**Kick-off memo: motorised rotary stage**

Builders of test rigs, optical benches and electronics fixtures need a small table that turns under program control, stops at an angle and stays there. We will make 300 a year and sell through dealers, who also fit spares with hand keys.

**What it must do**
- Carry 10 kg, centred, with the table level.
- Turn endlessly both ways at 25 degrees a second, with 1.5 N m rated and 3 N m peak.
- Move in increments of 0.025 degrees or finer on full motor steps.
- Keep lost motion at the table under 0.1 degrees. A dealer must be able to restore this after wear.
- Hold its angle against 1.5 N m with the supply off.
- Run true within 0.05 mm at the table's face.

**What it must fit**
- Customers' fixtures: M4 threads, eight on a 38 mm circle and four on a 64 mm circle, the four in line with every second one of the eight.
- A clear hole of at least 10 mm through the axis, for cables or light.
- A NEMA 17 two-phase stepper: 42 mm square, four M3 holes on a 31 mm square, pilot 22 by 2 mm, shaft 5 by 23 mm. Customers' drivers run on 24 V, set to 1.5 A a phase, with a four-way XH connector. Their controllers count steps and do the homing.
- A flat plate, bolted down from above with M4 screws while the table is on.
- A space of 175 by 100 by 60 mm, leads excluded, and a mass of 1.8 kg at most.

**Service and surroundings**
- The motor must come off a bolted-down stage without any setting being lost.
- Use is indoors, dry and clean, at 15 to 35 °C.

**Our shop**
We machine from bar and plate. Our grinders do plain diameters and faces only, and this volume won't carry moulds or dies.

**Design reasoning**

## What the numbers ask for

A stepper's full step is 1.8 degrees, so 0.025 degrees at the table needs a ratio of at least 72:1. The payload is 100 N straight down. The harder cases are 3 N m at 25 degrees a second, and 1.5 N m held with no current.

A 47 mm long NEMA 17 motor holds 0.5 N m at 2 A. At 1.5 A, with a quarter taken off for running, I count on 0.5 × 0.75 × 0.75 = 0.28 N m.

## Holding still without current

| Option | At the brief's limits | Result |
|---|---|---|
| Motor straight on the table | 1.8 degree steps, 0.28 N m | fails both |
| Two belt stages, 72:1 | enough torque, but the load can drive it back | needs a brake |
| Single-start worm | large ratio in one stage, locks itself | chosen |

The worm has module 0.5 and a pitch diameter of 13 mm. Its lead angle is atan(0.5/13) = 2.2 degrees. Greased steel on bronze at a friction of 0.1 has a friction angle of about 6 degrees, so the table can't drive the worm.

Friction also wastes torque. I allow 13 to 27% efficiency, for a friction from 0.25 down to 0.1. A 72-tooth wheel would then give as little as 0.28 × 72 × 0.13 = 2.6 N m, which misses the peak. Ninety teeth give 3.3 to 6.8 N m and a full step of 0.02 degrees. The motor turns at 375 rpm.

## Where the motor goes

Flat under the table, the motor (42), two bearings (14) and the table (7) already stack to 63 mm, and the motor blocks the central hole. Beside the table, in line with the worm, it gives 155 by 90 by 52.5 mm overall. The worm's axis is 22 mm above the mounting face, so the motor clears the plate by 1 mm.

## Teeth that share the load

Peak torque puts 3 N m / 22.5 mm = 133 N on the teeth. At a pressure angle of 14.5 degrees the contact ratio is about 2.2, so two teeth always carry; at 20 degrees it drops to about 1.7.

A plain helical gap would touch the worm at a point. Each wheel flank therefore has a seat 3.2 mm wide and 0.05 mm deep that wraps the worm. Two teeth on that width, with a flank radius of 5.6 mm, see just over 200 MPa at rated torque and just over 300 MPa at the peak.

We can't grind a thread, so a worm quenched after threading would keep its distortion. I cut it in bar that is already 450 HB, grind only the journals, and polish the flanks.

## Setting the mesh and keeping it

With fixed centres, an error of 0.05 mm changes backlash by 0.05 × 2 × tan 14.5° = 0.026 mm, or 0.07 degrees. That uses most of the allowance, so the centres must adjust. Eccentric sleeves would also shift the worm in height and off the motor's line.

Instead, one carrier holds worm, bearings, coupling and motor bracket, and slides in a side pocket of the base. Two M3 stops bear on the pocket's wall, and a third M3 screw, in a bridge across the open side, pushes the carrier against them. Ten degrees of screw take out 0.007 mm of backlash. Tip clearance of 0.225 mm leaves about 0.1 mm of backlash to take up as the teeth wear.

Four M4 screws clamp the carrier up against the pocket's roof and four M3 screws hold its far end. All have 0.5 mm of play each way.

## The table's axis, from motor to base

- **Coupling:** rated 0.5 N m. The motor gives about 0.38 N m in a jam at 2 A, and never more than its 0.5 N m holding torque.
- **Worm bearings:** two 625s. A disc spring pressed 0.15 mm loads them with about 168 N, above the 133 N thrust, so the worm doesn't shift when torque reverses. At the peak the bearing nearer the motor takes 168 + 133 = 301 N axially, which must still be checked against its maker's limit.
- **Carrier:** thrust away from the motor goes into the end wall. Thrust toward it loads four M3 screws with 33 N each.
- **Wheel to spindle:** a shrink fit of nominally 0.02 mm and four M3 screws on a 38 mm circle, 39 N each at the peak if they carried it alone.
- **Main bearings:** two 30 × 42 × 7 mm, rated 2.9 kN, 25.5 mm apart. A ring nut in the bottom cover preloads both.
- **Payload:** it passes through the lower bearing, nut and cover to four M3 screws, 25 N each besides the preload.

## Pieces, materials and processes

At 300 a year everything is cut from stock. Roughly half of the base's 90 × 80.5 × 45 mm block remains: about 0.44 kg in aluminium against 1.3 kg in steel, which would break the mass limit.

| Piece | Material | Process | What that asks of the shape |
|---|---|---|---|
| Base | 6061-T6 | milled, anodised | pocket open to two sides, rounded corners |
| Worm carrier | 6061-T6 | milled, anodised | both bearing seats in one bore |
| Motor bracket, mesh bridge | 6061-T6 | milled, anodised | screws and recesses reached from plain faces |
| Table, bottom cover | 6061-T6 | turned, drilled, anodised | spigots turned with their faces |
| Spindle | C45 | turned, ground, blackened | undercuts at ground shoulders |
| Worm | steel, 450 HB | turned hard, journals ground, polished | centres kept for every step |
| Worm wheel | phosphor bronze | turned, hobbed twice, lapped | plain bore to locate on |
| Ring nut, worm plug | 11SMnPb30 | turned, blackened | spanner holes drilled in a jig |
| Clamp plates, 2, and window cover | stainless 304 | laser-cut, tumbled | flat |

Motor, coupling, bearings, disc spring, shim and screws are bought.

## Leads

Four leads leave the motor's rear cap on the table's side and end in the XH plug. Nothing else on the stage is electrical.

## Putting it together, and taking the motor off

1. Shrink the lapped wheel on the spindle and add screws, shim and bearings. Push this into the base from below.
2. Fit cover and ring nut, set the preload, and lock the nut.
3. Build the drive: worm, bearings, spring and plug in the carrier, then the motor with coupling and bracket already on it. Tighten the coupling on the worm and screw the cover on the bracket's window.
4. Slide the greased drive in from the side. Fit plates, screws and bridge, set the mesh over a whole turn, and tighten.
5. Fit the table.

Two screws in the bracket's flange, one from the pocket's open side and the coupling's set screw release motor and bracket. The carrier stays clamped, so the mesh stays set.

With a dead motor the coupling must be turned by hand until its set screw faces the key, so the bracket has a window above it. Left open, the window would let a finger or loose hair reach the coupling turning at 375 rpm. A 1.5 mm steel plate covers it, held from above by two M3 screws.

## Check against the brief

| Target | Verdict |
|---|---|
| 10 kg centred | met; 25 N a cover screw, bearing rated 2.9 kN |
| 1.5 N m rated | met on estimate; 3.3 N m or more |
| 3 N m peak at 25 degrees a second | to be tested; margin only 10% at the low efficiency; if it falls short, a longer motor has 20 mm of room |
| Endless rotation | met; no stops |
| 0.025 degree increments | met; 0.02 |
| Lost motion under 0.1 degrees | to be tested; set to 0.05, about 0.08 with 0.01 mm runout on each gear |
| Restored after wear | met, but the table must come off, as it covers one clamp screw |
| Holds 1.5 N m unpowered | met at rest; to be tested under vibration |
| Face true within 0.05 mm | to be tested; the table itself is held to 0.02, but the spindle's end under it only to the general run-out of 0.2, and needs a closer limit |
| M4 patterns | met; eight on 38 mm, four on 64 mm in line with every second one; screws may enter 7 mm at most, as the base lies 0.5 mm below |
| 10 mm hole | met; 13 |
| Motor and connector | met; 22 mm pilot bore, four M3 on a 31 mm square, 5 mm coupling bore, four-way XH |
| Bolted from above | met; three M4 screws outside the table's edge |
| 175 × 100 × 60 mm | met; 155 × 90 × 52.5 |
| 1.8 kg | met on estimate; 1.5 kg, to be weighed |
| Motor off, setting kept | met; four screws, none of which holds the carrier |
| Spares fitted with hand keys | met for the motor; open for worm and wheel, a lapped pair: worm plug and ring nut take pin spanners and the wheel is shrunk on, so the pair must be sold fitted in its carrier and on its spindle, and dealers asked if they can use a pin spanner on the nut |
| Dry, clean, 15 to 35 °C | to be tested; a warm aluminium base eases the main preload, so a nut setting that leaves some at 35 °C has to be worked out |

Weak spots that remain:
- There is no slip clutch. A jam at 2 A puts about 0.38 × 0.27 × 90 / 0.0225 = 410 N on the teeth: 225 MPa at their roots, where the bronze yields at about 350. The worm bearing nearer the motor then sees 410 + 168 = 578 N, so its static rating is to be checked too.
- There are no seals.
- The wheel's seat depends on the second hobbing pass and the lapping, so the first wheel needs a contact-pattern check.
- One mounting counterbore leaves a wall of only 1 mm at the base's back.

design.py (build123d, millimetres) builds the pieces and their assembly, and ends with product, the parts list, where each made piece names the folder of its shop programs. Its other words: bodies: what moves as one, the first standing still; joins: how the copies of a body hold; joints: a tree, each at 0 in the pose drawn; flexible: thin and springy; couples: gears, screws, belts and cables; cables: drawn only; order: each copy with the way it comes from, and how far; show: about six seconds of the product at work; carries: the load of its use; yearly: how many are made in a year; spec: the ratings, loads, sizes and flows of such a product; drives: what moves each axis; tools: tool points with their payload; tolerances: datums, sizes and fits that matter, by piece. Part 1 of 2:

FILE: design.py
"""Motorized worm-gear rotary stage: 71 mm table, 90:1, NEMA 17 stepper.

The table turns about z. The worm lies along y on the +x side, and the motor stands out toward +y.
"""
from math import acos, atan, cos, degrees, pi, radians, sin, sqrt, tan

from build123d import *


# ---- Threads and screws
PITCH = {3: 0.5, 4: 0.7, 17: 1, 44: 1}
CLEAR = {3: 3.4, 4: 4.5}  # clearance holes
HEAD = {3: (5.5, 2.5), 4: (7, 3)}  # ISO 4762: head diameter, key
SUNK_D, SUNK_KEY = 6.72, 2  # ISO 10642 M3
GRUB_KEY = {3: 1.5, 4: 2}  # ISO 4026
BREAK = 0.3  # broken edges
LEAD_IN = 0.5  # chamfers at seats and spigots
SLIP = 0.01  # least play of a register, taken off the spigot
POINT = 118  # drill point
UNDERCUT_W, UNDERCUT = 1.1, 0.2  # relief for the grinding wheel at a shoulder

# ---- Worm gear
MODULE, TEETH, PRESSURE, BACKLASH = 0.5, 90, 14.5, 0.02  # at 14.5 degrees two teeth or more always carry
WORM_PD = 13
WHEEL_PD = MODULE * TEETH
LEAD = pi * MODULE
LEAD_ANGLE = degrees(atan(MODULE / WORM_PD))  # 2.2 degrees: the worm locks itself
TAKE_UP = 0.1  # more room at the worm's tip and root, so that the mesh can be closed as it wears
WORM_TIP, WORM_ROOT = WORM_PD + 2 * (MODULE - TAKE_UP), WORM_PD - 2 * (1.25 * MODULE + TAKE_UP)
WRAP = 0.05  # depth of the seat that wraps the worm, in each flank of the wheel
FLANK_R = WORM_PD / 2 / sin(radians(PRESSURE))  # the worm's flank, across the wheel's face
WRAP_W = sqrt(8 * FLANK_R * WRAP)  # 3.2 of line contact a tooth: 220 MPa at rated torque, 320 at the peak
AXIS_X, AXIS_Z = (WHEEL_PD + WORM_PD) / 2, 22  # the worm's axis
TABLE_ANGLE = -5

# ---- Bearings
MAIN_D, MAIN_OD, MAIN_B = 30, 42, 7  # 6806-2Z: shielded, as the table's holes open above the upper one
MAIN_BALL, MAIN_BALLS, SHIELD_T = 3, 22, 0.2
SMALL_D, SMALL_OD, SMALL_B, SMALL_RING = 5, 16, 5, 8.5  # 625
SHIM_OD, SHIM_T = 35, 0.3
UPPER_Z, LOWER_Z = 36, 10.5  # undersides of the main bearings
RING_CLEAR_D = 38.5  # what bears on a main outer ring stays outside this

# ---- Base
BASE_LEFT, BASE_RIGHT, BASE_FRONT, BASE_BACK, BASE_H = -40, 50, -40, 37, 45
BASE_R = 8
NOSE_Y, NOSE_X, NOSE_R = 40.5, -7.5, 2  # the back steps out toward the bracket at 45 degrees
RAMP_R = 6  # inside corner at the foot of that step
MOUNT_HOLES = [(-29.5, -32), (-29.5, 32), (44, 0)]  # for M4 cap screws
MOUNT_CBORE = 8
MOUNT_SEAT = 4.5  # the heads lie under the pocket's floor, out of the drive's way
CHAMBER_D = 48  # gear chamber and register of the cover
RECESS_D, RECESS_H = 65, 3.5  # for the cover's flange
NOTCHES = [(9, 20), (38.5, BASE_RIGHT)]  # from x to x, one on each side of the worm
NOTCH_Y, NOTCH_DEPTH, NOTCH_R = 20, 5.5, 2
CLAMP_X, CLAMP_Y, CLAMP_PITCH = (14.5, 44.5), 31.5, 12  # middles of the clamp plates
CLAMP_SLOT = 5  # lets the carrier slide across for the mesh
END_PITCH_X, END_PITCH_Z = 17, 14  # screws into the carrier's far end
END_HOLE, END_CBORE, END_CBORE_DEPTH = 4, 6.5, 3.3
LOCK_Z, LOCK_ACCESS, LOCK_ACCESS_DEPTH = 8, 10, 6  # lock screw of the ring nut

# ---- Worm carrier, about the worm's axis
CARRIER_H, BEAM_W = 26, 22
CARRIER_END, HEAD_Y, CARRIER_FACE = -34, 21.5, 42
HEAD_LEFT, HEAD_RIGHT, HEAD_R = -26, 20.5, 5
HEAD_CORNER = (9, 3.5)  # clears the wheel and the bottom cover
END_R = 6  # clears the pocket's corners
RELIEF_X, RELIEF_L = -4, 36  # opens the bore to the wheel
SEAT_Y = 27  # outer faces of the worm's bearings
SHOULDER_BORE, COUPLING_BORE, COUPLING_BORE_Y = 13, 18, 33
PLUG_THREAD, PLUG_TAPPED = 17, 6.5
SPIGOT_H = 2
BRACKET_SCREW, BRACKET_GRIP = (16, -5), 14  # x and z, and metal under its head; it is reached from the pocket's open side
MESH_Z = 10.5  # the mesh screws act close under the roof, on which the carrier slides
GRUBS = [(-BEAM_W / 2, -21.5, MESH_Z, 3.2), (HEAD_LEFT, CLAMP_Y, MESH_Z - 0.5, 4)]  # the two stops: face x, y, z, key hole
GRUB_L = 10
M3_TAPPED, M3_DRILLED = 7, 9
FLANGE_TAPPED, FLANGE_DRILLED = 6.5, 8
M4_TAPPED, M4_DRILLED = 7.2, 8.7

# ---- Side pocket of the base
MESH_GAP, FLOOR_GAP, POCKET_R = 0.5, 0.1, 5
ROOF_Z = AXIS_Z + CARRIER_H / 2
FLOOR_Z = AXIS_Z - CARRIER_H / 2 - FLOOR_GAP
POCKETS = [(CARRIER_END, AXIS_X - BEAM_W / 2 - MESH_GAP), (13, AXIS_X + HEAD_LEFT - MESH_GAP)]  # from y, down to x

# ---- Mesh bridge, let into the base's side across the pocket
BRIDGE_Y, BRIDGE_SLOT, BRIDGE_T, BRIDGE_PLAY = -11, 10, 6, 0.2
BRIDGE_FOOT, BRIDGE_SCREWS, BRIDGE_CBORE_DEPTH = 0.5, (5, 38), 3.3  # heights above the base's underside
BRIDGE_X = BASE_RIGHT - BRIDGE_T

# ---- Clamp plate
PLATE_W, PLATE_L, PLATE_T, PLATE_R, PLATE_HOLE = 10, 19.5, 1.52, 3, 4.3

# ---- Motor: NEMA 17 face
MOTOR_S, MOTOR_L, MOTOR_FRONT, MOTOR_REAR = 42, 47, 8, 8.5
CAP_CORNER, STACK_D = 4, 50
MOTOR_PITCH, MOTOR_TAPPED, PILOT_D, PILOT_H = 31, 4.5, 22, 2
SHAFT_D, SHAFT_L, FLAT_L, FLAT_DEPTH = 5, 23, 15, 0.5
LEAD_D, LEAD_PITCH, LEAD_Z = 1.4, 1.8, -42.8
LEAD_SLOT_W, LEAD_SLOT_H = 8.5, 3.5
# The motor's inside
POLES, POLE_W, SHOE_W, SHOE_T, YOKE_R = 8, 3.5, 8.5, 1.2, 18
ROTOR_D, AIR_GAP, MAGNET_T = 26, 0.1, 2
COIL_W, COIL_IN, COIL_OUT, COIL_END = 8, 14.4, 17.6, 2.2
CAP_ROOM_D, CAP_ROOM_H, CAP_WALL = 37, 5.5, 1
MOTOR_BEARING_OD, MOTOR_BEARING_B, BOSS_D = 16, 5, 20  # 625
CASE_SCREW_L, CASE_HEAD_H = 41, 2.5
LEAD_BOARD_Y, LEAD_BOARD = -16.2, (10, 2.4, 0.8)

# ---- Motor bracket, about the worm's axis, from its flange
BRACKET_L, BRACKET_CORNER = 26, 3.5
FLANGE_T, FLANGE_OUT = 8.5, 5
WINDOW_W, WINDOW_L, WINDOW_Y, WINDOW_R = 15, 21, 12.5, 3
FLUTES, FLUTE_PITCH, FLUTE_R, FLUTE_DEPTH = 3, 8, 4.2, 2
FLUTE_X = FLUTE_DEPTH - FLUTE_R - MOTOR_S / 2
FLANGE_SCREWS = [(FLUTE_X, side * FLUTE_PITCH) for side in (-1, 1)]  # in the outer flutes, where a key passes the motor
M3_CBORE, MOTOR_GRIP = 6, 16  # metal under the motor screws' heads
MOTOR_Y = CARRIER_FACE + BRACKET_L
GUARD_W, GUARD_L, GUARD_PITCH = 30, 24, 21.3  # the window's cover; its screws pass between the window and the motor's screws

# ---- Coupling
COUPLING_D, COUPLING_L, COUPLING_Y, HUB_L = 16, 23, 36, 7
COUPLING_RELIEF, SLITS, SLIT_W, SLIT_PITCH, SLIT_WEB = 7, 4, 0.6, 2.6, 4.5
SET_SCREW_L = 5
SET_SCREW_Y = (COUPLING_Y + HUB_L / 2, COUPLING_Y + COUPLING_L - HUB_L / 2)

# ---- Worm, its plug and its spring
WORM_L, WORM_NECK, COLLAR_D, COLLAR_L = 18, 11, 7.5, 1
WORM_CHAMFER = (WORM_TIP - WORM_NECK) / 2
WORM_END = COUPLING_Y + HUB_L
PLUG_L, PLUG_NOSE_D, PLUG_NOSE_L, PLUG_PILOT_D, PLUG_PILOT_H = 5.8, 15.6, 1.3, 7, 0.4
PLUG_PIN_D, PLUG_PIN_CIRCLE, PLUG_PIN_DEPTH = 2.5, 9, 3
DISC_OD, DISC_ID, DISC_T, DISC_FREE = 14, 7.2, 0.5, 0.9  # DIN 2093 B
DISC_FITTED = 0.75  # 168 N, and 156 N when 20 K warmer: more than the worm's thrust at peak torque, 133 N

# ---- Table
TABLE_D, TABLE_T, TABLE_GAP, BORE_D = 71, 7, 0.5, 13
TABLE_SCREW_CIRCLE, TABLE_CBORE, TABLE_CBORE_DEPTH = 25, 6.2, 3.5
TABLE_HOLES = [(38, 8, 0), (64, 4, 45)]  # M4: circle, count, first angle
TABLE_SINK = 4.8
TABLE_SPIGOT_D, TABLE_SPIGOT_H = 18, 2
TABLE_Z = BASE_H + TABLE_GAP

# ---- Wheel and spindle
WHEEL_W, WHEEL_BORE, WHEEL_SCREW_CIRCLE = 8, 32, 38
WHEEL_OD, THROAT_D = 46.2, WHEEL_PD + 2 * MODULE
WHEEL_SEAT = WHEEL_BORE + 0.02  # the wheel is warmed and shrunk on, so that it runs true
SPINDLE_Z, NECK_D = 3, 27
SPINDLE_FLANGE_D, SPINDLE_FLANGE_T = 44, 3
HOLLOW_D, HOLLOW_DEPTH, SPIGOT_SEAT = 24, 27, TABLE_SPIGOT_H + 0.3
SPINDLE_TAPPED, SPINDLE_DRILLED = 7.5, 9.5
# Heights on the spindle, from its lower end
SPINDLE_L = TABLE_Z - SPINDLE_Z
LOWER_JOURNAL = LOWER_Z - SPINDLE_Z
LOWER_SHOULDER = LOWER_JOURNAL + MAIN_B
WHEEL_FACE = AXIS_Z + WHEEL_W / 2 - SPINDLE_Z
UPPER_SHOULDER = UPPER_Z - SHIM_T - SPINDLE_Z

# ---- Bottom cover and ring nut
COVER_D, COVER_T = 64, 3
COVER_RIM = 2  # chamfer that clears the worm by 1.2, and by 0.8 at the end of the carrier's travel
COVER_Z = RECESS_H - COVER_T
COVER_H = LOWER_Z + MAIN_B - COVER_Z
COVER_SCREW_CIRCLE, COVER_SCREW_ANGLES = 55, (45, 145, 225, 315)  # one is offset, so the lock hole lines up
COVER_SCREWS = [(COVER_SCREW_CIRCLE / 2 * cos(radians(a)), COVER_SCREW_CIRCLE / 2 * sin(radians(a))) for a in COVER_SCREW_ANGLES]
NUT_THREAD, COVER_THREAD_L, THREAD_RELIEF_D, THREAD_RELIEF_L = 44, 5.2, 44.4, 4.8
NUT_Z, NUT_T, NUT_BORE, NUT_NOSE_D, NUT_RECESS = 1, 4, 28, 41.5, 1
NUT_H = LOWER_Z - NUT_Z
NUT_CHAMFER = (NUT_THREAD - NUT_NOSE_D) / 4
NUT_PINS, NUT_PIN_D, NUT_PIN_CIRCLE, NUT_PIN_DEPTH = 4, 3, 35, 2
LOCK_L = 10

# ---- Plug on the leads: JST XH, four ways
XH_W, XH_L, XH_T, XH_PITCH = 12.3, 7.5, 4.1, 2.5
XH_AT = (-62, 84)

CLAMP_SCREWS = [(x, CLAMP_Y + side * CLAMP_PITCH / 2) for x in CLAMP_X for side in (-1, 1)]
END_SCREWS = [(i * END_PITCH_X / 2, k * END_PITCH_Z / 2) for i in (-1, 1) for k in (-1, 1)]
MOTOR_SCREWS = [(i * MOTOR_PITCH / 2, k * MOTOR_PITCH / 2) for i in (-1, 1) for k in (-1, 1)]
UP = (Align.CENTER, Align.CENTER, Align.MIN)
DOWN = (Align.CENTER, Align.CENTER, Align.MAX)


def section(*corners):
    """Half section of a round piece, from (diameter, height) corners."""
    return Plane.XZ * Face(Wire.make_polygon([(d / 2, z) for d, z in corners]))


def point_length(d):
    return d / 2 / tan(radians(POINT / 2))


def facing(origin, way):
    """A place whose z points that way."""
    return Location(Plane(origin, z_dir=way))


class DrilledHole(BasePartObject):
    """Blind hole that ends in the drill's point."""

    def __init__(self, d, depth):
        outline = section((0, 0), (d, 0), (d, -depth), (0, -depth - point_length(d)))
        super().__init__(Solid.revolve(outline, 360, Axis.Z), mode=Mode.SUBTRACT)


class TappedHole(BasePartObject):
    """Blind thread, with the tap drill's hole under it."""

    def __init__(self, d, tapped, drilled):
        core = d - PITCH[d]
        outline = section((0, 0), (d, 0), (d, -tapped), (core, -tapped), (core, -drilled), (0, -drilled - point_length(core)))
        super().__init__(Solid.revolve(outline, 360, Axis.Z), mode=Mode.SUBTRACT)


class Undercut(BasePartObject):
    """Relief in a ground diameter, upward from height z."""

    def __init__(self, d, z):
        root = d - 2 * UNDERCUT
        outline = section((root, z), (d, z), (d, z + UNDERCUT_W), (root, z + UNDERCUT_W))
        super().__init__(Solid.revolve(outline, 360, Axis.Z), mode=Mode.SUBTRACT)


def circles(part, d, z):
    """The round edges of that diameter at that height."""
    return [e for e in part.edges().filter_by(GeomType.CIRCLE) if abs(2 * e.radius - d) < 1e-3 and abs(e.arc_center.Z - z) < 1e-3]


# ---------------------------------------------------------------- Made pieces
def base_outline():
    ramp_foot = NOSE_X - (NOSE_Y - BASE_BACK)
    corners = [(BASE_LEFT, BASE_FRONT, BASE_R), (BASE_RIGHT, BASE_FRONT, BASE_R), (BASE_RIGHT, NOSE_Y, 0),
               (NOSE_X, NOSE_Y, NOSE_R), (ramp_foot, BASE_BACK, RAMP_R), (BASE_LEFT, BASE_BACK, BASE_R)]
    with BuildSketch(mode=Mode.PRIVATE) as outline:
        Polygon(*[c[:2] for c in corners], align=None)
        for x, y, radius in corners:
            if radius:
                fillet(outline.vertices().sort_by_distance((x, y, 0))[0], radius)
    return outline.sketch


def notch_outline():
    """Both notches, running out past the back and the worm's side."""
    with BuildSketch(mode=Mode.PRIVATE) as outline:
        for left, right in NOTCHES:
            with Locations((left, NOTCH_Y)):
                RectangleRounded(right - left + (BASE_R if right == BASE_RIGHT else 0), NOSE_Y - NOTCH_Y + BASE_R, NOTCH_R, align=Align.MIN)
    return outline.sketch


def make_base():
    with BuildPart() as base:
        extrude(base_outline(), amount=BASE_H)
        extrude(Pos(Z=BASE_H) * notch_outline(), amount=-NOTCH_DEPTH, mode=Mode.SUBTRACT)
        for face in (base.faces().sort_by(Axis.Z)[0], base.faces().sort_by(Axis.Z)[-1]):
            chamfer(face.outer_wire().edges(), BREAK)
        # Cover recess, gear chamber, upper bearing seat and its lip
        seat_top = UPPER_Z + MAIN_B
        revolve(section((0, 0), (RECESS_D, 0), (RECESS_D, RECESS_H), (CHAMBER_D, RECESS_H), (CHAMBER_D, UPPER_Z), (MAIN_OD, UPPER_Z),
                        (MAIN_OD, seat_top), (RING_CLEAR_D, seat_top), (RING_CLEAR_D, BASE_H), (0, BASE_H)), Axis.Z, mode=Mode.SUBTRACT)
        chamfer(circles(base, CHAMBER_D, RECESS_H) + circles(base, MAIN_OD, UPPER_Z), LEAD_IN)
        with Locations(*[facing((x, y, RECESS_H), (0, 0, -1)) for x, y in COVER_SCREWS]):
            TappedHole(3, M3_TAPPED, M3_DRILLED)
        # Mounting holes
        with Locations(*[(x, y, BASE_H) for x, y in MOUNT_HOLES]):
            CounterBoreHole(CLEAR[4] / 2, MOUNT_CBORE / 2, BASE_H - MOUNT_SEAT)
        chamfer(circles(base, MOUNT_CBORE, BASE_H), BREAK)
        # Side pocket for the carrier, open toward the motor
        for start, floor in POCKETS:
            with BuildSketch(Plane.YZ.offset(floor)):
                with Locations((start, FLOOR_Z)):
                    RectangleRounded(NOSE_Y - start + 2 * POCKET_R, ROOF_Z - FLOOR_Z, POCKET_R, align=Align.MIN)
            extrude(amount=BASE_RIGHT - floor, mode=Mode.SUBTRACT)
        # Seat of the mesh bridge
        with BuildSketch(Plane.YZ.offset(BRIDGE_X)):
            SlotCenterPoint((BRIDGE_Y, 0), (BRIDGE_Y, BRIDGE_SCREWS[1]), BRIDGE_SLOT)
        extrude(amount=BRIDGE_T, mode=Mode.SUBTRACT)
        with Locations(*[facing((BRIDGE_X, BRIDGE_Y, z), (1, 0, 0)) for z in BRIDGE_SCREWS]):
            TappedHole(3, M3_TAPPED, M3_DRILLED)
        # Slots through the roof for the clamp screws
        with BuildSketch(Plane.XY.offset(ROOF_Z)):
            for x in CLAMP_X:
                SlotCenterPoint((x, NOSE_Y), (x, CLAMP_Y - CLAMP_PITCH / 2), CLAMP_SLOT)
        extrude(amount=BASE_H - ROOF_Z, mode=Mode.SUBTRACT)
        # Far end: the carrier's screws and the ring nut's lock screw
        with Locations(Plane.XZ.offset(-BASE_FRONT)):
            with Locations(*[(AXIS_X + x, AXIS_Z + z) for x, z in END_SCREWS]):
                CounterBoreHole(END_HOLE / 2, END_CBORE / 2, END_CBORE_DEPTH, CARRIER_END - BASE_FRONT + POCKET_R)
            with Locations((0, LOCK_Z)):
                CounterBoreHole(4 / 2, LOCK_ACCESS / 2, LOCK_ACCESS_DEPTH, -BASE_FRONT)  # M4
    return base.part


def carrier_outline():
    half = BEAM_W / 2
    with BuildSketch(mode=Mode.PRIVATE) as outline:
        Polygon((-half, CARRIER_END), (half, CARRIER_END), (half, HEAD_Y), (HEAD_RIGHT, HEAD_Y), (HEAD_RIGHT, CARRIER_FACE),
                (HEAD_LEFT, CARRIER_FACE), (HEAD_LEFT, HEAD_Y + HEAD_CORNER[1]), (HEAD_LEFT + HEAD_CORNER[0], HEAD_Y), (-half, HEAD_Y), align=None)
        fillet([v for v in outline.vertices() if abs(v.X) == half and v.Y == HEAD_Y], HEAD_R)
    return outline.sketch


def make_worm_carrier():
    with BuildPart() as carrier:
        extrude(carrier_outline(), amount=CARRIER_H / 2, both=True)
        fillet(carrier.edges().filter_by(Axis.X).group_by(Axis.Y)[0], END_R)
        # Spigot for the bracket
        with Locations(facing((0, CARRIER_FACE, 0), (0, 1, 0))):
            Cylinder((PILOT_D - SLIP) / 2, SPIGOT_H, align=UP)
        chamfer(carrier.edges().filter_by(GeomType.CIRCLE).sort_by(Axis.Y)[-1], BREAK)
        # Plug thread, one seat for both bearings, their shoulder, room for the coupling
        tapped, tip = CARRIER_END + PLUG_TAPPED, CARRIER_FACE + SPIGOT_H
        bore = section((0, CARRIER_END), (PLUG_THREAD, CARRIER_END), (PLUG_THREAD, tapped), (SMALL_OD, tapped), (SMALL_OD, SEAT_Y),
                       (SHOULDER_BORE, SEAT_Y), (SHOULDER_BORE, COUPLING_BORE_Y), (COUPLING_BORE, COUPLING_BORE_Y), (COUPLING_BORE, tip), (0, tip))
        revolve(Rot(X=-90) * bore, Axis.Y, mode=Mode.SUBTRACT)
        with Locations((RELIEF_X, 0, 0)):
            Box(BEAM_W, RELIEF_L, CARRIER_H, align=(Align.MAX, Align.CENTER, Align.CENTER), mode=Mode.SUBTRACT)
        with Locations(*[(x - AXIS_X, y, CARRIER_H / 2) for x, y in CLAMP_SCREWS]):
            TappedHole(4, M4_TAPPED, M4_DRILLED)
        with Locations(*[facing((x, CARRIER_END, z), (0, -1, 0)) for x, z in END_SCREWS]):
            TappedHole(3, M3_TAPPED, M3_DRILLED)
        # The bracket's three screws
        with Locations(*[facing((x, CARRIER_FACE, z), (0, 1, 0)) for x, z in FLANGE_SCREWS]):
            TappedHole(3, FLANGE_TAPPED, FLANGE_DRILLED)
        with Locations(facing((BRACKET_SCREW[0], 0, BRACKET_SCREW[1]), (0, -1, 0))):
            CounterBoreHole(CLEAR[3] / 2, END_CBORE / 2, CARRIER_FACE - BRACKET_GRIP)
        # The coupling's set screw and the mesh stops are reached from the open side
        with Locations(facing((0, SET_SCREW_Y[0], 0), (1, 0, 0))):
            Cylinder(CLEAR[3] / 2, HEAD_RIGHT, align=UP, mode=Mode.SUBTRACT)
        for x, y, z, key_hole in GRUBS:
            with Locations(facing((x, y, z), (1, 0, 0))):
                Cylinder(3 / 2, HEAD_RIGHT - x, align=UP, mode=Mode.SUBTRACT)  # M3
            with Locations(facing((HEAD_RIGHT, y, z), (1, 0, 0))):
                DrilledHole(key_hole, HEAD_RIGHT - x - GRUB_L)
    return carrier.part


def bridge_outline():
    """Round at the top and square at the foot, so that it fits its seat one way only."""
    width, top = BRIDGE_SLOT - BRIDGE_PLAY, BRIDGE_SCREWS[1]
    with BuildSketch(mode=Mode.PRIVATE) as outline:
        with Locations((BRIDGE_FOOT, 0)):
            Rectangle(top - BRIDGE_FOOT, width, align=(Align.MIN, Align.CENTER))
        with Locations((top, 0)):
            Circle(width / 2)
    return outline.sketch


def make_mesh_bridge():
    """Its screw pushes the carrier toward the wheel and preloads it against the two stops."""
    with BuildPart() as bridge:
        extrude(bridge_outline(), amount=BRIDGE_T)
        with Locations(*[(height, 0, BRIDGE_T) for height in BRIDGE_SCREWS]):
            CounterBoreHole(CLEAR[3] / 2, M3_CBORE / 2, BRIDGE_CBORE_DEPTH)
        with Locations((AXIS_Z + MESH_Z, 0)):
            Hole(3 / 2)  # M3
    return bridge.part


def bracket_outline(out=0):
    """The bracket's section, standing out by so much on the table's side."""
    with BuildSketch(mode=Mode.PRIVATE) as outline:
        with Locations((-out / 2, 0)):
            Rectangle(MOTOR_S + out, MOTOR_S)
        chamfer(outline.vertices(), BRACKET_CORNER)
    return outline.sketch


def make_motor_bracket():
    with BuildPart() as bracket:
        extrude(Plane.XZ * bracket_outline(FLANGE_OUT), amount=FLANGE_T, dir=(0, 1, 0))
        extrude(Plane.XZ * bracket_outline(), amount=BRACKET_L, dir=(0, 1, 0))
        with BuildSketch(Plane.XZ.offset(-FLANGE_T)):
            with Locations((FLUTE_X, 0)), GridLocations(0, FLUTE_PITCH, 1, FLUTES):
                Circle(FLUTE_R)
        extrude(amount=FLANGE_T - BRACKET_L, mode=Mode.SUBTRACT)
        # One bore centres the motor's NEMA 17 pilot and the carrier's spigot
        mouth = PILOT_D + 2 * LEAD_IN
        bore = section((0, 0), (mouth, 0), (PILOT_D, LEAD_IN), (PILOT_D, BRACKET_L - LEAD_IN), (mouth, BRACKET_L), (0, BRACKET_L))
        revolve(Rot(X=-90) * bore, Axis.Y, mode=Mode.SUBTRACT)
        with BuildSketch():
            with Locations((0, WINDOW_Y)):
                RectangleRounded(WINDOW_W, WINDOW_L, WINDOW_R)
        extrude(amount=MOTOR_S / 2, mode=Mode.SUBTRACT)
        with Locations((0, WINDOW_Y, MOTOR_S / 2)), GridLocations(GUARD_PITCH, 0, 2, 1):
            TappedHole(3, M3_TAPPED, M3_DRILLED)
        with Locations(*[facing((x, 0, z), (0, -1, 0)) for x, z in MOTOR_SCREWS]):
            CounterBoreHole(CLEAR[3] / 2, M3_CBORE / 2, BRACKET_L - MOTOR_GRIP)
        with Locations(*[facing((x, 0, z), (0, -1, 0)) for x, z in FLANGE_SCREWS]):
            Hole(CLEAR[3] / 2, FLANGE_T)
        with Locations(facing((BRACKET_SCREW[0], 0, BRACKET_SCREW[1]), (0, -1, 0))):
            TappedHole(3, M3_TAPPED, M3_DRILLED)
    return bracket.part


def make_clamp_plate():
    with BuildPart() as plate:
        with BuildSketch():
            RectangleRounded(PLATE_W, PLATE_L, PLATE_R)
            with GridLocations(0, CLAMP_PITCH, 1, 2):
                Circle(PLATE_HOLE / 2, mode=Mode.SUBTRACT)
        extrude(amount=PLATE_T)
    return plate.part


def make_window_cover():
    """Keeps fingers and hair off the coupling; cut from the clamp plates' sheet."""
    with BuildPart() as cover:
        with BuildSketch():
            RectangleRounded(GUARD_W, GUARD_L, PLATE_R)
            with GridLocations(GUARD_PITCH, 0, 2, 1):
                Circle(CLEAR[3] / 2, mode=Mode.SUBTRACT)
        extrude(amount=PLATE_T)
    return cover.part


def make_table():
    spigot = TABLE_SPIGOT_D - SLIP
    with BuildPart() as table:
        Cylinder(TABLE_D / 2, TABLE_T, align=UP)
        Cylinder(spigot / 2, TABLE_SPIGOT_H, align=DOWN)
        Hole(BORE_D / 2)
        chamfer(circles(table, TABLE_D, 0) + circles(table, TABLE_D, TABLE_T) + circles(table, BORE_D, TABLE_T)
                + circles(table, spigot, -TABLE_SPIGOT_H), BREAK)
        with Locations((0, 0, TABLE_T)):
            with PolarLocations(TABLE_SCREW_CIRCLE / 2, 4):
                CounterBoreHole(CLEAR[3] / 2, TABLE_CBORE / 2, TABLE_CBORE_DEPTH)
            for circle, count, first in TABLE_HOLES:
                with PolarLocations(circle / 2, count, first):
                    CounterSinkHole(4 / 2, TABLE_SINK / 2, counter_sink_angle=90)  # M4
    return table.part


def make_spindle():
    body, flange_top = WHEEL_SEAT, WHEEL_FACE + SPINDLE_FLANGE_T
    seat = SPINDLE_L - SPIGOT_SEAT
    with BuildPart() as spindle:
        revolve(section((HOLLOW_D, 0), (NECK_D, 0), (NECK_D, LOWER_JOURNAL), (MAIN_D, LOWER_JOURNAL), (MAIN_D, LOWER_SHOULDER),
                        (body, LOWER_SHOULDER), (body, WHEEL_FACE), (SPINDLE_FLANGE_D, WHEEL_FACE), (SPINDLE_FLANGE_D, flange_top),
                        (body, flange_top), (body, UPPER_SHOULDER), (MAIN_D, UPPER_SHOULDER), (MAIN_D, SPINDLE_L),
                        (TABLE_SPIGOT_D, SPINDLE_L), (TABLE_SPIGOT_D, seat), (BORE_D, seat),
                        (BORE_D, HOLLOW_DEPTH + point_length(HOLLOW_D - BORE_D)), (HOLLOW_D, HOLLOW_DEPTH)), Axis.Z)
        chamfer(circles(spindle, MAIN_D, LOWER_JOURNAL), LEAD_IN)
        chamfer(circles(spindle, MAIN_D, SPINDLE_L) + circles(spindle, NECK_D, 0) + circles(spindle, TABLE_SPIGOT_D, SPINDLE_L)
                + circles(spindle, BORE_D, seat), BREAK)
        Undercut(MAIN_D, LOWER_SHOULDER - UNDERCUT_W)
        Undercut(body, WHEEL_FACE - UNDERCUT_W)
        Undercut(MAIN_D, UPPER_SHOULDER)
        with Locations((0, 0, SPINDLE_L)), PolarLocations(TABLE_SCREW_CIRCLE / 2, 4):
            TappedHole(3, SPINDLE_TAPPED, SPINDLE_DRILLED)
        with PolarLocations(WHEEL_SCREW_CIRCLE / 2, 4, 45):
            Hole(CLEAR[3] / 2)
    return spindle.part


def tooth_gap(z):
    """The gap after the first tooth at height z: involute flanks, turned along the helix and hollowed to the worm's curve."""
    pitch_r, involute = WHEEL_PD / 2, lambda a: tan(a) - a
    middle = pi / TEETH + z * tan(radians(LEAD_ANGLE)) / pitch_r
    width = LEAD / 2 + BACKLASH - 2 * min(z**2 / (2 * FLANK_R), WRAP)

    def flank(r, side):
        half = width / WHEEL_PD + involute(acos(pitch_r * cos(radians(PRESSURE)) / r)) - involute(radians(PRESSURE))
        return Vector(r * cos(middle + side * half), r * sin(middle + side * half), z)

    radii = (pitch_r - 1.25 * MODULE, pitch_r, WHEEL_OD / 2 + 0.1)
    a, b = ([flank(r, side) for r in radii] for side in (-1, 1))
    return Face(Wire([Edge.make_three_point_arc(*a), Edge.make_line(a[2], b[2]), Edge.make_three_point_arc(*b[::-1]), Edge.make_line(b[0], a[0])]))


def make_worm_wheel():
    # The gaps run straight through, and only the seat at the middle of the face wraps the worm
    with BuildPart(mode=Mode.PRIVATE) as gap:
        for heights in ((-WHEEL_W, -WRAP_W / 2), (-WRAP_W / 2, 0, WRAP_W / 2), (WRAP_W / 2, WHEEL_W)):
            loft([tooth_gap(z) for z in heights])
    with BuildPart() as wheel:
        Cylinder(WHEEL_OD / 2, WHEEL_W)
        Torus(AXIS_X, AXIS_X - THROAT_D / 2, mode=Mode.SUBTRACT)
        Hole(WHEEL_BORE / 2)
        chamfer(circles(wheel, WHEEL_BORE, WHEEL_W / 2) + circles(wheel, WHEEL_BORE, -WHEEL_W / 2), BREAK)
        with PolarLocations(WHEEL_SCREW_CIRCLE / 2, 4, 45):
            Hole(3 / 2)  # M3
        with PolarLocations(0, TEETH):
            add(gap.part, mode=Mode.SUBTRACT)
    return wheel.part


# Where the worm's groove crosses its own +x, so that it takes a tooth of the wheel on the other side
GROOVE_Z = (TABLE_ANGLE / 360 * TEETH - 0.5) % 1 * LEAD
GROOVE_ROOT = LEAD / 2 - (WORM_PD - WORM_ROOT) * tan(radians(PRESSURE))


def make_worm():
    # In place of thread grinding, the flanks are cut in bar that is hard as sold (45 HRC), and polished
    end, shoulder = WORM_L / 2, SEAT_Y - SMALL_B
    half = [(WORM_TIP, end - WORM_CHAMFER), (WORM_NECK, end), (WORM_NECK, shoulder - COLLAR_L), (COLLAR_D, shoulder - COLLAR_L),
            (COLLAR_D, shoulder), (SMALL_D, shoulder)]
    over = WORM_TIP + 0.2
    mouth = GROOVE_ROOT + (over - WORM_ROOT) * tan(radians(PRESSURE))
    with BuildPart(mode=Mode.PRIVATE) as turn:
        groove = section((WORM_ROOT, -GROOVE_ROOT / 2), (over, -mouth / 2), (over, mouth / 2), (WORM_ROOT, GROOVE_ROOT / 2))
        sweep(groove, Edge.make_helix(LEAD, LEAD, WORM_PD / 2), is_frenet=True)
    with BuildPart() as worm:
        revolve(section((0, -SEAT_Y), (SMALL_D, -SEAT_Y), *[(d, -z) for d, z in half[::-1]], *half, (SMALL_D, WORM_END), (0, WORM_END)), Axis.Z)
        chamfer(circles(worm, SMALL_D, -SEAT_Y) + circles(worm, SMALL_D, WORM_END), BREAK)
        Undercut(SMALL_D, -shoulder - UNDERCUT_W)
        Undercut(SMALL_D, shoulder)
        turns = round(end / LEAD) + 1
        for k in range(-turns, turns - 1):
            with Locations((0, 0, GROOVE_Z + k * LEAD)):
                add(turn.part, mode=Mode.SUBTRACT)
        # Flat for the coupling's set screw
        with Locations((SMALL_D / 2 - FLAT_DEPTH, 0, COUPLING_Y)):
            Box(SMALL_D, SMALL_D, HUB_L, align=(Align.MIN, Align.CENTER, Align.MIN), mode=Mode.SUBTRACT)
    return worm.part


def make_worm_plug():
    """Set with locking compound; it centres the disc spring and presses it on the far bearing's outer ring."""
    threaded, run = PLUG_L - PLUG_NOSE_L, (PLUG_THREAD - PLUG_NOSE_D) / 2
    with BuildPart() as plug:
        revolve(section((0, 0), (PLUG_NOSE_D, 0), (PLUG_THREAD, run), (PLUG_THREAD, threaded - run), (PLUG_NOSE_D, threaded),
                        (PLUG_NOSE_D, PLUG_L), (0, PLUG_L)), Axis.Z)
        with Locations((0, 0, PLUG_L)):
            Cylinder(PLUG_PILOT_D / 2, PLUG_PILOT_H, align=UP)
        with Locations(facing((0, 0, 0), (0, 0, -1))), PolarLocations(PLUG_PIN_CIRCLE / 2, 2):
            DrilledHole(PLUG_PIN_D, PLUG_PIN_DEPTH)
    return plug.part


def make_bottom_cover():
    spigot, seat = CHAMBER_D - SLIP, COVER_THREAD_L + THREAD_RELIEF_L
    with BuildPart() as cover:
        revolve(section((NUT_THREAD, 0), (COVER_D, 0), (COVER_D, COVER_T), (spigot, COVER_T), (spigot, COVER_H), (MAIN_OD, COVER_H), (MAIN_OD, seat),
                        (THREAD_RELIEF_D, seat), (THREAD_RELIEF_D, COVER_THREAD_L), (NUT_THREAD, COVER_THREAD_L)), Axis.Z)
        chamfer(circles(cover, spigot, COVER_H), COVER_RIM)
        chamfer(circles(cover, MAIN_OD, COVER_H), LEAD_IN)
        with Locations(*[facing((x, y, 0), (0, 0, -1)) for x, y in COVER_SCREWS]):
            CounterSinkHole(CLEAR[3] / 2, SUNK_D / 2, counter_sink_angle=90)
        with Locations(facing((0, 0, LOCK_Z - COVER_Z), (0, -1, 0))):
            Cylinder(CLEAR[4] / 2, COVER_D, align=UP, mode=Mode.SUBTRACT)
    return cover.part


def make_ring_nut():
    """Preloads both main bearings through the lower outer ring; the lock screw bears on its solid nose."""
    run, floor = NUT_CHAMFER, NUT_H - NUT_RECESS
    with BuildPart() as nut:
        revolve(section((NUT_BORE, 0), (NUT_THREAD - 2 * run, 0), (NUT_THREAD, run), (NUT_THREAD, NUT_T - run), (NUT_NOSE_D, NUT_T + run),
                        (NUT_NOSE_D, NUT_H), (RING_CLEAR_D, NUT_H), (RING_CLEAR_D, floor), (NUT_BORE, floor)), Axis.Z)
        with Locations(facing((0, 0, 0), (0, 0, -1))), PolarLocations(NUT_PIN_CIRCLE / 2, NUT_PINS):
            DrilledHole(NUT_PIN_D, NUT_PIN_DEPTH)
    return nut.part


# ---------------------------------------------------------------- Bought pieces
def hexagon(across):
    return Face(Wire.make_polygon([(across / 3**0.5 * cos(k * pi / 3), across / 3**0.5 * sin(k * pi / 3)) for k in range(6)]))


def make_cap_screw(d, length):
    head, key = HEAD[d]
    with BuildPart() as screw:
        Cylinder(head / 2, d, align=UP)
        Cylinder(d / 2, length, align=DOWN)
        chamfer(circles(screw, head, d) + circles(screw, d, -length), d / 10)
        extrude(Pos(Z=d) * hexagon(key), amount=-0.55 * d, mode=Mode.SUBTRACT)
    return screw.part


def make_cover_screw():
    with BuildPart() as screw:
        revolve(section((0, 0), (0, -8), (3, -8), (3, (3 - SUNK_D) / 2), (SUNK_D, 0)), Axis.Z)
        extrude(hexagon(SUNK_KEY), amount=-1.3, mode=Mode.SUBTRACT)
    return screw.part


def make_set_screw(d, length):
    with BuildPart() as screw:
        Cylinder(d / 2, length, align=DOWN)
        chamfer(circles(screw, d, -length), 0.12 * d)
        extrude(hexagon(GRUB_KEY[d]), amount=-0.65 * d, mode=Mode.SUBTRACT)
    return screw.part


def make_ring(bore, outside, width):
    with BuildPart() as ring:
        Cylinder(outside / 2, width, align=UP)
        Hole(bore / 2)
    return ring.part


def make_main_ring(outer):
    middle, land = (MAIN_D + MAIN_OD) / 2, 0.6 * MAIN_BALL
    with BuildPart() as ring:
        add(make_ring(middle + land, MAIN_OD, MAIN_B) if outer else make_ring(MAIN_D, middle - land, MAIN_B))
        chamfer(ring.edges().filter_by(GeomType.CIRCLE), BREAK)
        with Locations((0, 0, MAIN_B / 2)):
            Torus(middle / 2, 0.52 * MAIN_BALL, mode=Mode.SUBTRACT)
        if outer:
            with Locations((0, 0, 2 * SHIELD_T), (0, 0, MAIN_B - 3 * SHIELD_T)):
                add(make_ring(middle - land + 2 * SHIELD_T, middle + land, SHIELD_T))  # shields
    return ring.part


def make_main_balls():
    middle = (MAIN_D + MAIN_OD) / 2
    with BuildPart() as balls:
        with Locations((0, 0, MAIN_B / 2 - 0.2 * MAIN_BALL)):
            add(make_ring(middle - 0.35 * MAIN_BALL, middle + 0.35 * MAIN_BALL, 0.8 * MAIN_BALL))  # cage
        with Locations((0, 0, MAIN_B / 2)), PolarLocations(middle / 2, MAIN_BALLS):
            Sphere(MAIN_BALL / 2)
    return balls.part


def make_small_ring(outer):
    with BuildPart() as ring:
        add(make_ring(SMALL_RING + 0.4, SMALL_OD, SMALL_B) if outer else make_ring(SMALL_D, SMALL_RING, SMALL_B))
        if outer:  # balls and shields lie a little under the ring's faces
            with Locations((0, 0, 0), (0, 0, SMALL_B)):
                Cylinder(SHOULDER_BORE / 2, 2 * BREAK, mode=Mode.SUBTRACT)
    return ring.part


def make_disc_spring():
    """At its free height, with the outer edge on z = 0."""
    with BuildPart() as disc:
        revolve(section((DISC_OD, 0), (DISC_OD, DISC_T), (DISC_ID, DISC_FREE), (DISC_ID, DISC_FREE - DISC_T)), Axis.Z)
    return disc.part


def make_coupling():
    with BuildPart() as coupling:
        revolve(section((SMALL_D, 0), (COUPLING_D, 0), (COUPLING_D, COUPLING_L), (SHAFT_D, COUPLING_L), (SHAFT_D, COUPLING_L - HUB_L),
                        (COUPLING_RELIEF, COUPLING_L - HUB_L), (COUPLING_RELIEF, HUB_L), (SMALL_D, HUB_L)), Axis.Z)
        chamfer(circles(coupling, COUPLING_D, 0) + circles(coupling, COUPLING_D, COUPLING_L), BREAK)
        for k in range(SLITS):
            with Locations(Location((0, 0, COUPLING_L / 2 + (k - (SLITS - 1) / 2) * SLIT_PITCH), 180 * k)), Locations((0, -SLIT_WEB)):
                Box(COUPLING_D, COUPLING_D, SLIT_W, align=(Align.CENTER, Align.MIN, Align.CENTER), mode=Mode.SUBTRACT)
        with Locations(*[facing((0, 0, y - COUPLING_Y), (1, 0, 0)) for y in SET_SCREW_Y]):
            Cylinder(3 / 2, COUPLING_D, align=UP, mode=Mode.SUBTRACT)
    return coupling.part


# The motor's face lies on z = 0, its shaft points to +z and its leads leave at -y.
STACK_L = MOTOR_L - MOTOR_FRONT - MOTOR_REAR


def make_motor_cap(length):
    """An end cap on z = 0, hollow toward +z, with its bearing's boss."""
    with BuildPart() as cap:
        Box(MOTOR_S, MOTOR_S, length, align=UP)
        chamfer(cap.edges().filter_by(Axis.Z), CAP_CORNER)
        with BuildSketch(Plane.XY.offset(length)):
            Circle(CAP_ROOM_D / 2)
            Circle(BOSS_D / 2, mode=Mode.SUBTRACT)
        extrude(amount=-CAP_ROOM_H, mode=Mode.SUBTRACT)
        with Locations((0, 0, length)):
            CounterBoreHole(SHAFT_D / 2 + 1.5, MOTOR_BEARING_OD / 2, length - CAP_WALL)
    return cap.part


def make_motor_front_cap():
    with BuildPart() as cap:
        add(make_motor_cap(MOTOR_FRONT), rotation=(180, 0, 0))
        add(make_ring(SHAFT_D + 3, PILOT_D - SLIP, PILOT_H))
        with Locations(*MOTOR_SCREWS):
            Hole(3 / 2)
    return cap.part


def make_motor_rear_cap():
    with BuildPart() as cap:
        with Locations((0, 0, -MOTOR_L)):
            add(make_motor_cap(MOTOR_REAR))
        with Locations(*[facing((x, y, -MOTOR_L), (0, 0, -1)) for x, y in MOTOR_SCREWS]):
            CounterBoreHole(CLEAR[3] / 2, M3_CBORE / 2, CASE_HEAD_H)
        with Locations((0, -MOTOR_S / 2, LEAD_Z)):
            Box(LEAD_SLOT_W, MOTOR_S - CAP_ROOM_D + 2, LEAD_SLOT_H, mode=Mode.SUBTRACT)
    return cap.part


def make_motor_stator():
    with BuildPart() as stator:
        with BuildSketch(Plane.XY.offset(-MOTOR_FRONT)):
            Rectangle(MOTOR_S, MOTOR_S)
            Circle(STACK_D / 2, mode=Mode.INTERSECT)
            RegularPolygon(YOKE_R, POLES, major_radius=False, rotation=180 / POLES, mode=Mode.SUBTRACT)
            with PolarLocations(ROTOR_D / 2 - SHOE_T, POLES):
                Rectangle(YOKE_R - ROTOR_D / 2 + SHOE_T, POLE_W, align=(Align.MIN, Align.CENTER))
                Rectangle(2 * SHOE_T, SHOE_W, align=(Align.MIN, Align.CENTER))
            Circle(ROTOR_D / 2 + AIR_GAP, mode=Mode.SUBTRACT)
            with Locations(*MOTOR_SCREWS):
                Circle(CLEAR[3] / 2, mode=Mode.SUBTRACT)
        extrude(amount=-STACK_L)
    return stator.part


def make_motor_windings():
    with BuildPart(mode=Mode.PRIVATE) as coil:
        with BuildSketch(Plane.YZ.offset(COIL_IN)):
            RectangleRounded(COIL_W, STACK_L + 2 * COIL_END, COIL_END)
            Rectangle(POLE_W, STACK_L, mode=Mode.SUBTRACT)
        extrude(amount=COIL_OUT - COIL_IN)
    with BuildPart() as windings:
        with Locations((0, 0, -MOTOR_FRONT - STACK_L / 2)), PolarLocations(0, POLES):
            add(coil.part)
    return windings.part


def make_motor_rotor():
    middle = -MOTOR_FRONT - STACK_L / 2
    with BuildPart() as rotor:
        with Locations((0, 0, middle)):
            Cylinder(ROTOR_D / 2, STACK_L - 2)
            Cylinder(ROTOR_D / 2, MAGNET_T, mode=Mode.SUBTRACT)
            Cylinder(ROTOR_D / 2 - 1, MAGNET_T)  # the magnet between the two pole cups
            Cylinder(SHAFT_D / 2 + 1, MOTOR_L - 2 * (CAP_WALL + MOTOR_BEARING_B) - (MOTOR_REAR - MOTOR_FRONT))
        with Locations((0, 0, SHAFT_L)):
            Cylinder(SHAFT_D / 2, SHAFT_L + MOTOR_L - CAP_WALL, align=DOWN)
        chamfer(circles(rotor, SHAFT_D, SHAFT_L), BREAK)
        with Locations((0, SHAFT_D / 2 - FLAT_DEPTH, SHAFT_L)):
            Box(SHAFT_D, SHAFT_D, FLAT_L, align=(Align.CENTER, Align.MIN, Align.MAX), mode=Mode.SUBTRACT)
    return rotor.part


def make_motor_case_screw():
    with BuildPart() as screw:
        Cylinder(3 / 2, CASE_SCREW_L - 2, align=UP)
        Cylinder(HEAD[3][0] / 2, CASE_HEAD_H - 0.3, align=DOWN)
        with Locations((0, 0, -CASE_HEAD_H)), PolarLocations(0, 2, 0, 180):
            Box(3, 0.7, 2.6, mode=Mode.SUBTRACT)  # cross recess
    return screw.part


def make_motor_lead_board():
    with BuildPart() as board:
        with Locations((0, LEAD_BOARD_Y, MOTOR_REAR - MOTOR_L - COIL_END)):
            Box(*LEAD_BOARD, align=DOWN)
    return board.part


def make_motor_grommet():
    wall = (MOTOR_S - CAP_ROOM_D) / 2
    with BuildPart() as grommet:
        with BuildSketch(Plane.XZ.offset(MOTOR_S / 2)):
            with Locations((0, LEAD_Z)):
                Rectangle(LEAD_SLOT_W, LEAD_SLOT_H)
                with GridLocations(LEAD_PITCH, 0, 4, 1):
                    Circle(LEAD_D / 2, mode=Mode.SUBTRACT)
        extrude(amount=-wall)
    return grommet.part


def make_motor_plug():
    with BuildPart() as plug:
        Box(XH_L, XH_W, XH_T, align=UP)
        with Locations((0, 0, XH_T)), GridLocations(0, 3 * XH_PITCH, 1, 2):
            Box(XH_L, 1, 0.7, align=UP)  # keys
        with Locations((XH_L / 2, 0, XH_T / 2)), GridLocations(0, XH_PITCH, 1, 4):
            Box(XH_L, 1.9, 2.4, mode=Mode.SUBTRACT)
    return plug.part


# ---------------------------------------------------------------- Places
TURNED = Rot(Z=TABLE_ANGLE)
MOTOR_AT = Location(Plane((AXIS_X, MOTOR_Y, AXIS_Z), x_dir=(0, 0, -1), z_dir=(0, -1, 0)))
BRIDGE_AT = Location(Plane((BRIDGE_X, BRIDGE_Y, 0), x_dir=(0, 0, 1), z_dir=(1, 0, 0)))
WORM_BEARING_Y = (-SEAT_Y, SEAT_Y - SMALL_B)
PLATE_Z = BASE_H - NOTCH_DEPTH


def on_worm(y):
    """On the worm's axis, z toward the motor and y down."""
    return Location((AXIS_X, y, AXIS_Z), (-90, 0, 0))


def round_table(circle, z, first=0):
    return [TURNED * Pos(Z=z) * place for place in PolarLocations(circle / 2, 4, first)]

if __name__ == "__main__":
    m3x8, m3x10, m3x14, m3x20, m4x12 = (make_cap_screw(*size) for size in ((3, 8), (3, 10), (3, 14), (3, 20), (4, 12)))
    sunk_screw, grub_screw, set_screw = make_cover_screw(), make_set_screw(3, GRUB_L), make_set_screw(3, SET_SCREW_L)
    main_outer, main_inner, main_balls = make_main_ring(True), make_main_ring(False), make_main_balls()
    small_outer, small_inner = make_small_ring(True), make_small_ring(False)
    motor_bearing, case_screw = make_ring(SHAFT_D, MOTOR_BEARING_OD, MOTOR_BEARING_B), make_motor_case_screw()
    clamp_plate = make_clamp_plate()
    assembly = Compound(children=[
        Location() * make_base(),  # Base-1
        Pos(Z=COVER_Z) * make_bottom_cover(),  # Bottom cover-1
        *[facing((x, y, COVER_Z), (0, 0, -1)) * sunk_screw for x, y in COVER_SCREWS],  # Cover screw
        Pos(Z=NUT_Z) * make_ring_nut(),  # Ring nut-1
        facing((0, -NUT_NOSE_D / 2 - LOCK_L, LOCK_Z), (0, -1, 0)) * make_set_screw(4, LOCK_L),  # Lock screw-1
        *[Pos(Z=z) * main_outer for z in (LOWER_Z, UPPER_Z)],  # Main bearing outer ring
        *[Pos(Z=z) * main_balls for z in (LOWER_Z, UPPER_Z)],  # Main bearing balls
        *[Pos(Z=z) * main_inner for z in (LOWER_Z, UPPER_Z)],  # Main bearing inner ring
        Pos(Z=UPPER_Z - SHIM_T) * make_ring(MAIN_D + 0.06, SHIM_OD, SHIM_T),  # Shim-1
        TURNED * Pos(Z=SPINDLE_Z) * make_spindle(),  # Spindle-1
        TURNED * Pos(Z=AXIS_Z) * make_worm_wheel(),  # Worm wheel-1
        *[at * m3x8 for at in round_table(WHEEL_SCREW_CIRCLE, SPINDLE_Z + WHEEL_FACE + SPINDLE_FLANGE_T, 45)],  # Wheel screw
        TURNED * Pos(Z=TABLE_Z) * make_table(),  # Table-1
        *[at * m3x10 for at in round_table(TABLE_SCREW_CIRCLE, TABLE_Z + TABLE_T - TABLE_CBORE_DEPTH)],  # Table screw
        Pos(AXIS_X, 0, AXIS_Z) * make_worm_carrier(),  # Worm carrier-1
        on_worm(0) * make_worm(),  # Worm-1
        *[on_worm(y) * small_outer for y in WORM_BEARING_Y],  # Worm bearing outer ring
        *[on_worm(y) * small_inner for y in WORM_BEARING_Y],  # Worm bearing inner ring
        facing((AXIS_X, -SEAT_Y, AXIS_Z), (0, -1, 0)) * make_disc_spring(),  # Disc spring-1
        on_worm(-SEAT_Y - DISC_FITTED - PLUG_L) * make_worm_plug(),  # Worm plug-1
        *[facing((AXIS_X + x - MESH_GAP + GRUB_L, y, AXIS_Z + z), (1, 0, 0)) * grub_screw for x, y, z, _ in GRUBS],  # Mesh screw
        BRIDGE_AT * make_mesh_bridge(),  # Mesh bridge-1
        *[BRIDGE_AT * Pos(height, 0, BRIDGE_T - BRIDGE_CBORE_DEPTH) * m3x8 for height in BRIDGE_SCREWS],  # Bridge screw
        facing((AXIS_X + BEAM_W / 2 + GRUB_L, BRIDGE_Y, AXIS_Z + MESH_Z), (1, 0, 0)) * grub_screw,  # Mesh screw-3
        *[Pos(x, CLAMP_Y, PLATE_Z) * clamp_plate for x in CLAMP_X],  # Clamp plate
        *[Pos(x, y, PLATE_Z + PLATE_T) * m4x12 for x, y in CLAMP_SCREWS],  # Clamp screw
        *[facing((AXIS_X + x, BASE_FRONT + END_CBORE_DEPTH, AXIS_Z + z), (0, -1, 0)) * m3x8 for x, z in END_SCREWS],  # End screw
        Pos(AXIS_X, CARRIER_FACE, AXIS_Z) * make_motor_bracket(),  # Motor bracket-1
        Pos(AXIS_X, CARRIER_FACE + WINDOW_Y, AXIS_Z + MOTOR_S / 2) * make_window_cover(),  # Window cover-1
        *[Pos(AXIS_X + side * GUARD_PITCH / 2, CARRIER_FACE + WINDOW_Y, AXIS_Z + MOTOR_S / 2 + PLATE_T) * m3x8 for side in (-1, 1)],  # Window screw
        facing((AXIS_X + BRACKET_SCREW[0], CARRIER_FACE - BRACKET_GRIP, AXIS_Z + BRACKET_SCREW[1]), (0, -1, 0)) * m3x20,  # Bracket screw-1
        *[facing((AXIS_X + x, CARRIER_FACE + FLANGE_T, AXIS_Z + z), (0, 1, 0)) * m3x14 for x, z in FLANGE_SCREWS],  # Flange screw
        *[facing((AXIS_X + x, MOTOR_Y - MOTOR_GRIP, AXIS_Z + z), (0, -1, 0)) * m3x20 for x, z in MOTOR_SCREWS],  # Motor screw
        on_worm(COUPLING_Y) * make_coupling(),  # Coupling-1
        *[facing((AXIS_X + d / 2 - FLAT_DEPTH + SET_SCREW_L, y, AXIS_Z), (1, 0, 0)) * set_screw for y, d in zip(SET_SCREW_Y, (SMALL_D, SHAFT_D))],  # Coupling screw
        MOTOR_AT * make_motor_front_cap(),  # Motor front cap-1
        MOTOR_AT * make_motor_stator(),  # Motor stator-1
        MOTOR_AT * make_motor_rear_cap(),  # Motor rear cap-1
        MOTOR_AT * make_motor_windings(),  # Motor windings-1
        MOTOR_AT * make_motor_rotor(),  # Motor rotor-1
        *[MOTOR_AT * Pos(Z=z) * motor_bearing for z in (-CAP_WALL - MOTOR_BEARING_B, CAP_WALL - MOTOR_L)],  # Motor bearing
        *[MOTOR_AT * Pos(x, y, CASE_HEAD_H - MOTOR_L) * case_screw for x, y in MOTOR_SCREWS],  # Motor case screw
        MOTOR_AT * make_motor_lead_board(),  # Motor lead board-1
        MOTOR_AT * make_motor_grommet(),  # Motor grommet-1
        Pos(*XH_AT) * make_motor_plug(),  # Motor plug-1
    ])


# ---------------------------------------------------------------- Product
def copies(name, count):
    return [f"{name}-{k + 1}" for k in range(count)]


def thread(d, start, end, male=False):
    return {"male": male, "d": d, "pitch": PITCH[d], "from": list(start), "to": list(end)}


def made(folder, material, finish, *threads):
    return {"folder": folder, "material": material, "finish": finish, **({"threads": list(threads)} if threads else {})}


def part_of(unit, material, finish, grams, *threads):
    return {"bought": unit, "material": material, "finish": finish, "grams": grams, **({"threads": list(threads)} if threads else {})}


def screw(size):
    return {"bought": size, "finish": "stainless steel"}


def fit(d, at, size, position=None):
    """A round face about that point; position is the zone for its axis."""
    return {"d": d, "at": list(at), "size": size, "ra": 0.8, **({"position": position} if position else {})}


def flat_face(at, place):
    return {"at": list(at), "place": place}


def drawing(datums, *features):
    return {"general": "ISO 2768-mK", "datums": [list(at) for at in datums], "features": list(features)}


def lead(colour, way, *between):
    """One motor lead, from its pad through the grommet to its way of the plug."""
    y, z = MOTOR_Y - LEAD_Z, AXIS_Z + (1.5 - way) * LEAD_PITCH
    out = [-1, 0, 0]
    return {"d": LEAD_D, "finish": f"{colour} plastic", "through": [
        ["base", [AXIS_X + LEAD_BOARD_Y, y, z], out], ["base", [AXIS_X - MOTOR_S / 2 - 1, y, z], out],
        *[["base", list(at), list(heading)] for at, heading in between],
        ["base", [XH_AT[0] + XH_L / 2 + 4, XH_AT[1] + (1.5 - way) * XH_PITCH, XH_T / 2], out],
        ["base", [XH_AT[0] + 0.5, XH_AT[1] + (1.5 - way) * XH_PITCH, XH_T / 2], out]]}


ALUMINIUM, BLACK = "aluminium 6061-T6", "#1b1e24 anodised aluminium"
MOTOR = "NEMA stepper motor 17, 42 x 47, D shaft 5, 0.5 N m, 2 A"
MAIN_BEARING = "thin section bearing 30 x 42 x 7, radial, shielded, 2.9 kN"
MOTOR_PARTS = ["Motor front cap-1", "Motor stator-1", "Motor rear cap-1", "Motor windings-1", "Motor rotor-1", *copies("Motor bearing", 2),
               *copies("Motor case screw", 4), "Motor lead board-1", "Motor grommet-1"]
PAYLOAD_KG = 10

product = {
    "name": "Motorized rotary stage",
    "yearly": 300,
    "pieces": {
        "Base": made("base", ALUMINIUM, BLACK),
        "Table": made("table", ALUMINIUM, "#252a2f anodised aluminium"),
        "Spindle": made("spindle", "steel C45", "blackened steel"),
        "Worm wheel": made("worm_wheel", "phosphor bronze", "bronze"),
        "Worm": made("worm", "wear steel 450 HB", "polished steel"),
        "Worm carrier": made("worm_carrier", ALUMINIUM, BLACK, thread(PLUG_THREAD, (0, CARRIER_END, 0), (0, CARRIER_END + PLUG_TAPPED, 0))),
        "Worm plug": made("worm_plug", "free-cutting steel 11SMnPb30", "blackened steel", thread(PLUG_THREAD, (0, 0, 0), (0, 0, PLUG_L - PLUG_NOSE_L), True)),
        "Mesh bridge": made("mesh_bridge", ALUMINIUM, BLACK),
        "Motor bracket": made("motor_bracket", ALUMINIUM, BLACK),
        "Bottom cover": made("bottom_cover", ALUMINIUM, BLACK, thread(NUT_THREAD, (0, 0, 0), (0, 0, COVER_THREAD_L))),
        "Ring nut": made("ring_nut", "free-cutting steel 11SMnPb30", "blackened steel", thread(NUT_THREAD, (0, 0, 0), (0, 0, NUT_T), True)),
        "Clamp plate": made("clamp_plate", "stainless steel 304", "stainless steel"),
        "Window cover": made("window_cover", "stainless steel 304", "stainless steel"),
        "Main bearing outer ring": part_of(MAIN_BEARING, "bearing steel", "ground steel", 12),
        "Main bearing inner ring": part_of(MAIN_BEARING, "bearing steel", "ground steel", 10.2),
        "Main bearing balls": part_of(MAIN_BEARING, "steel balls in a brass cage", "brass", 2.8),
        "Worm bearing outer ring": {"bought": "BEARING 625"},
        "Worm bearing inner ring": {"bought": "BEARING 625"},
        "Disc spring": {**part_of("disc spring DIN 2093 B, 14 x 7.2 x 0.5, 279 N", "spring steel 51CrV4", "phosphated, dark grey", 0.45), "flexible": True},
        "Shim": part_of("shim ring 30 x 35 x 0.3, steel", "steel strip, cold rolled", "steel", 0.6),
        "Coupling": part_of("flexible slit coupling 16 x 23, bores 5 and 5, 0.5 N m", "aluminium 7075", "aluminium", 9,
                            *[thread(3, (COUPLING_D / 2, 0, y - COUPLING_Y), (d / 2, 0, y - COUPLING_Y)) for y, d in zip(SET_SCREW_Y, (SMALL_D, SHAFT_D))]),
        "Motor front cap": part_of(MOTOR, "die-cast aluminium", "aluminium", 23, *[thread(3, (x, y, 0), (x, y, -MOTOR_TAPPED)) for x, y in MOTOR_SCREWS]),
        "Motor rear cap": part_of(MOTOR, "die-cast aluminium", "aluminium", 23),
        "Motor stator": part_of(MOTOR, "laminated steel", "black paint", 150),
        "Motor windings": part_of(MOTOR, "copper", "copper", 40),
        "Motor rotor": part_of(MOTOR, "steel", "ground steel", 95),
        "Motor bearing": part_of(MOTOR, "bearing steel", "ground steel", 4.5),
        "Motor case screw": part_of(MOTOR, "steel", "zinc steel", 2.3),
        "Motor lead board": part_of(MOTOR, "FR4", "green plastic", 0.1),
        "Motor grommet": part_of(MOTOR, "rubber", "black rubber", 0.1),
        "Motor plug": part_of("JST XH plug, 4 ways, 2.5 mm, 3 A", "PA6", "white plastic", 0.5),
        "Table screw": screw("ISO4762 M3x10"),
        "Wheel screw": screw("ISO4762 M3x8"),
        "End screw": screw("ISO4762 M3x8"),
        "Clamp screw": screw("ISO4762 M4x12"),
        "Bracket screw": screw("ISO4762 M3x20"),
        "Flange screw": {"bought": "ISO4762 M3x14"},
        "Bridge screw": screw("ISO4762 M3x8"),
        "Window screw": screw("ISO4762 M3x8"),
        "Motor screw": screw("ISO4762 M3x20"),
        "Cover screw": screw("ISO10642 M3x8"),
        "Lock screw": {"bought": "ISO4026 M4x10"},
        "Mesh screw": {"bought": "ISO4026 M3x10"},
        "Coupling screw": {"bought": "ISO4026 M3x5"},
    },
    "bodies": {
        "base": ["Base-1"],
        "table": ["Table-1", "Spindle-1", "Worm wheel-1", "Shim-1", *copies("Main bearing inner ring", 2), *copies("Table screw", 4), *copies("Wheel screw", 4)],
        "worm": ["Worm-1", "Coupling-1", "Motor rotor-1", *copies("Worm bearing inner ring", 2), *copies("Coupling screw", 2)],
    },
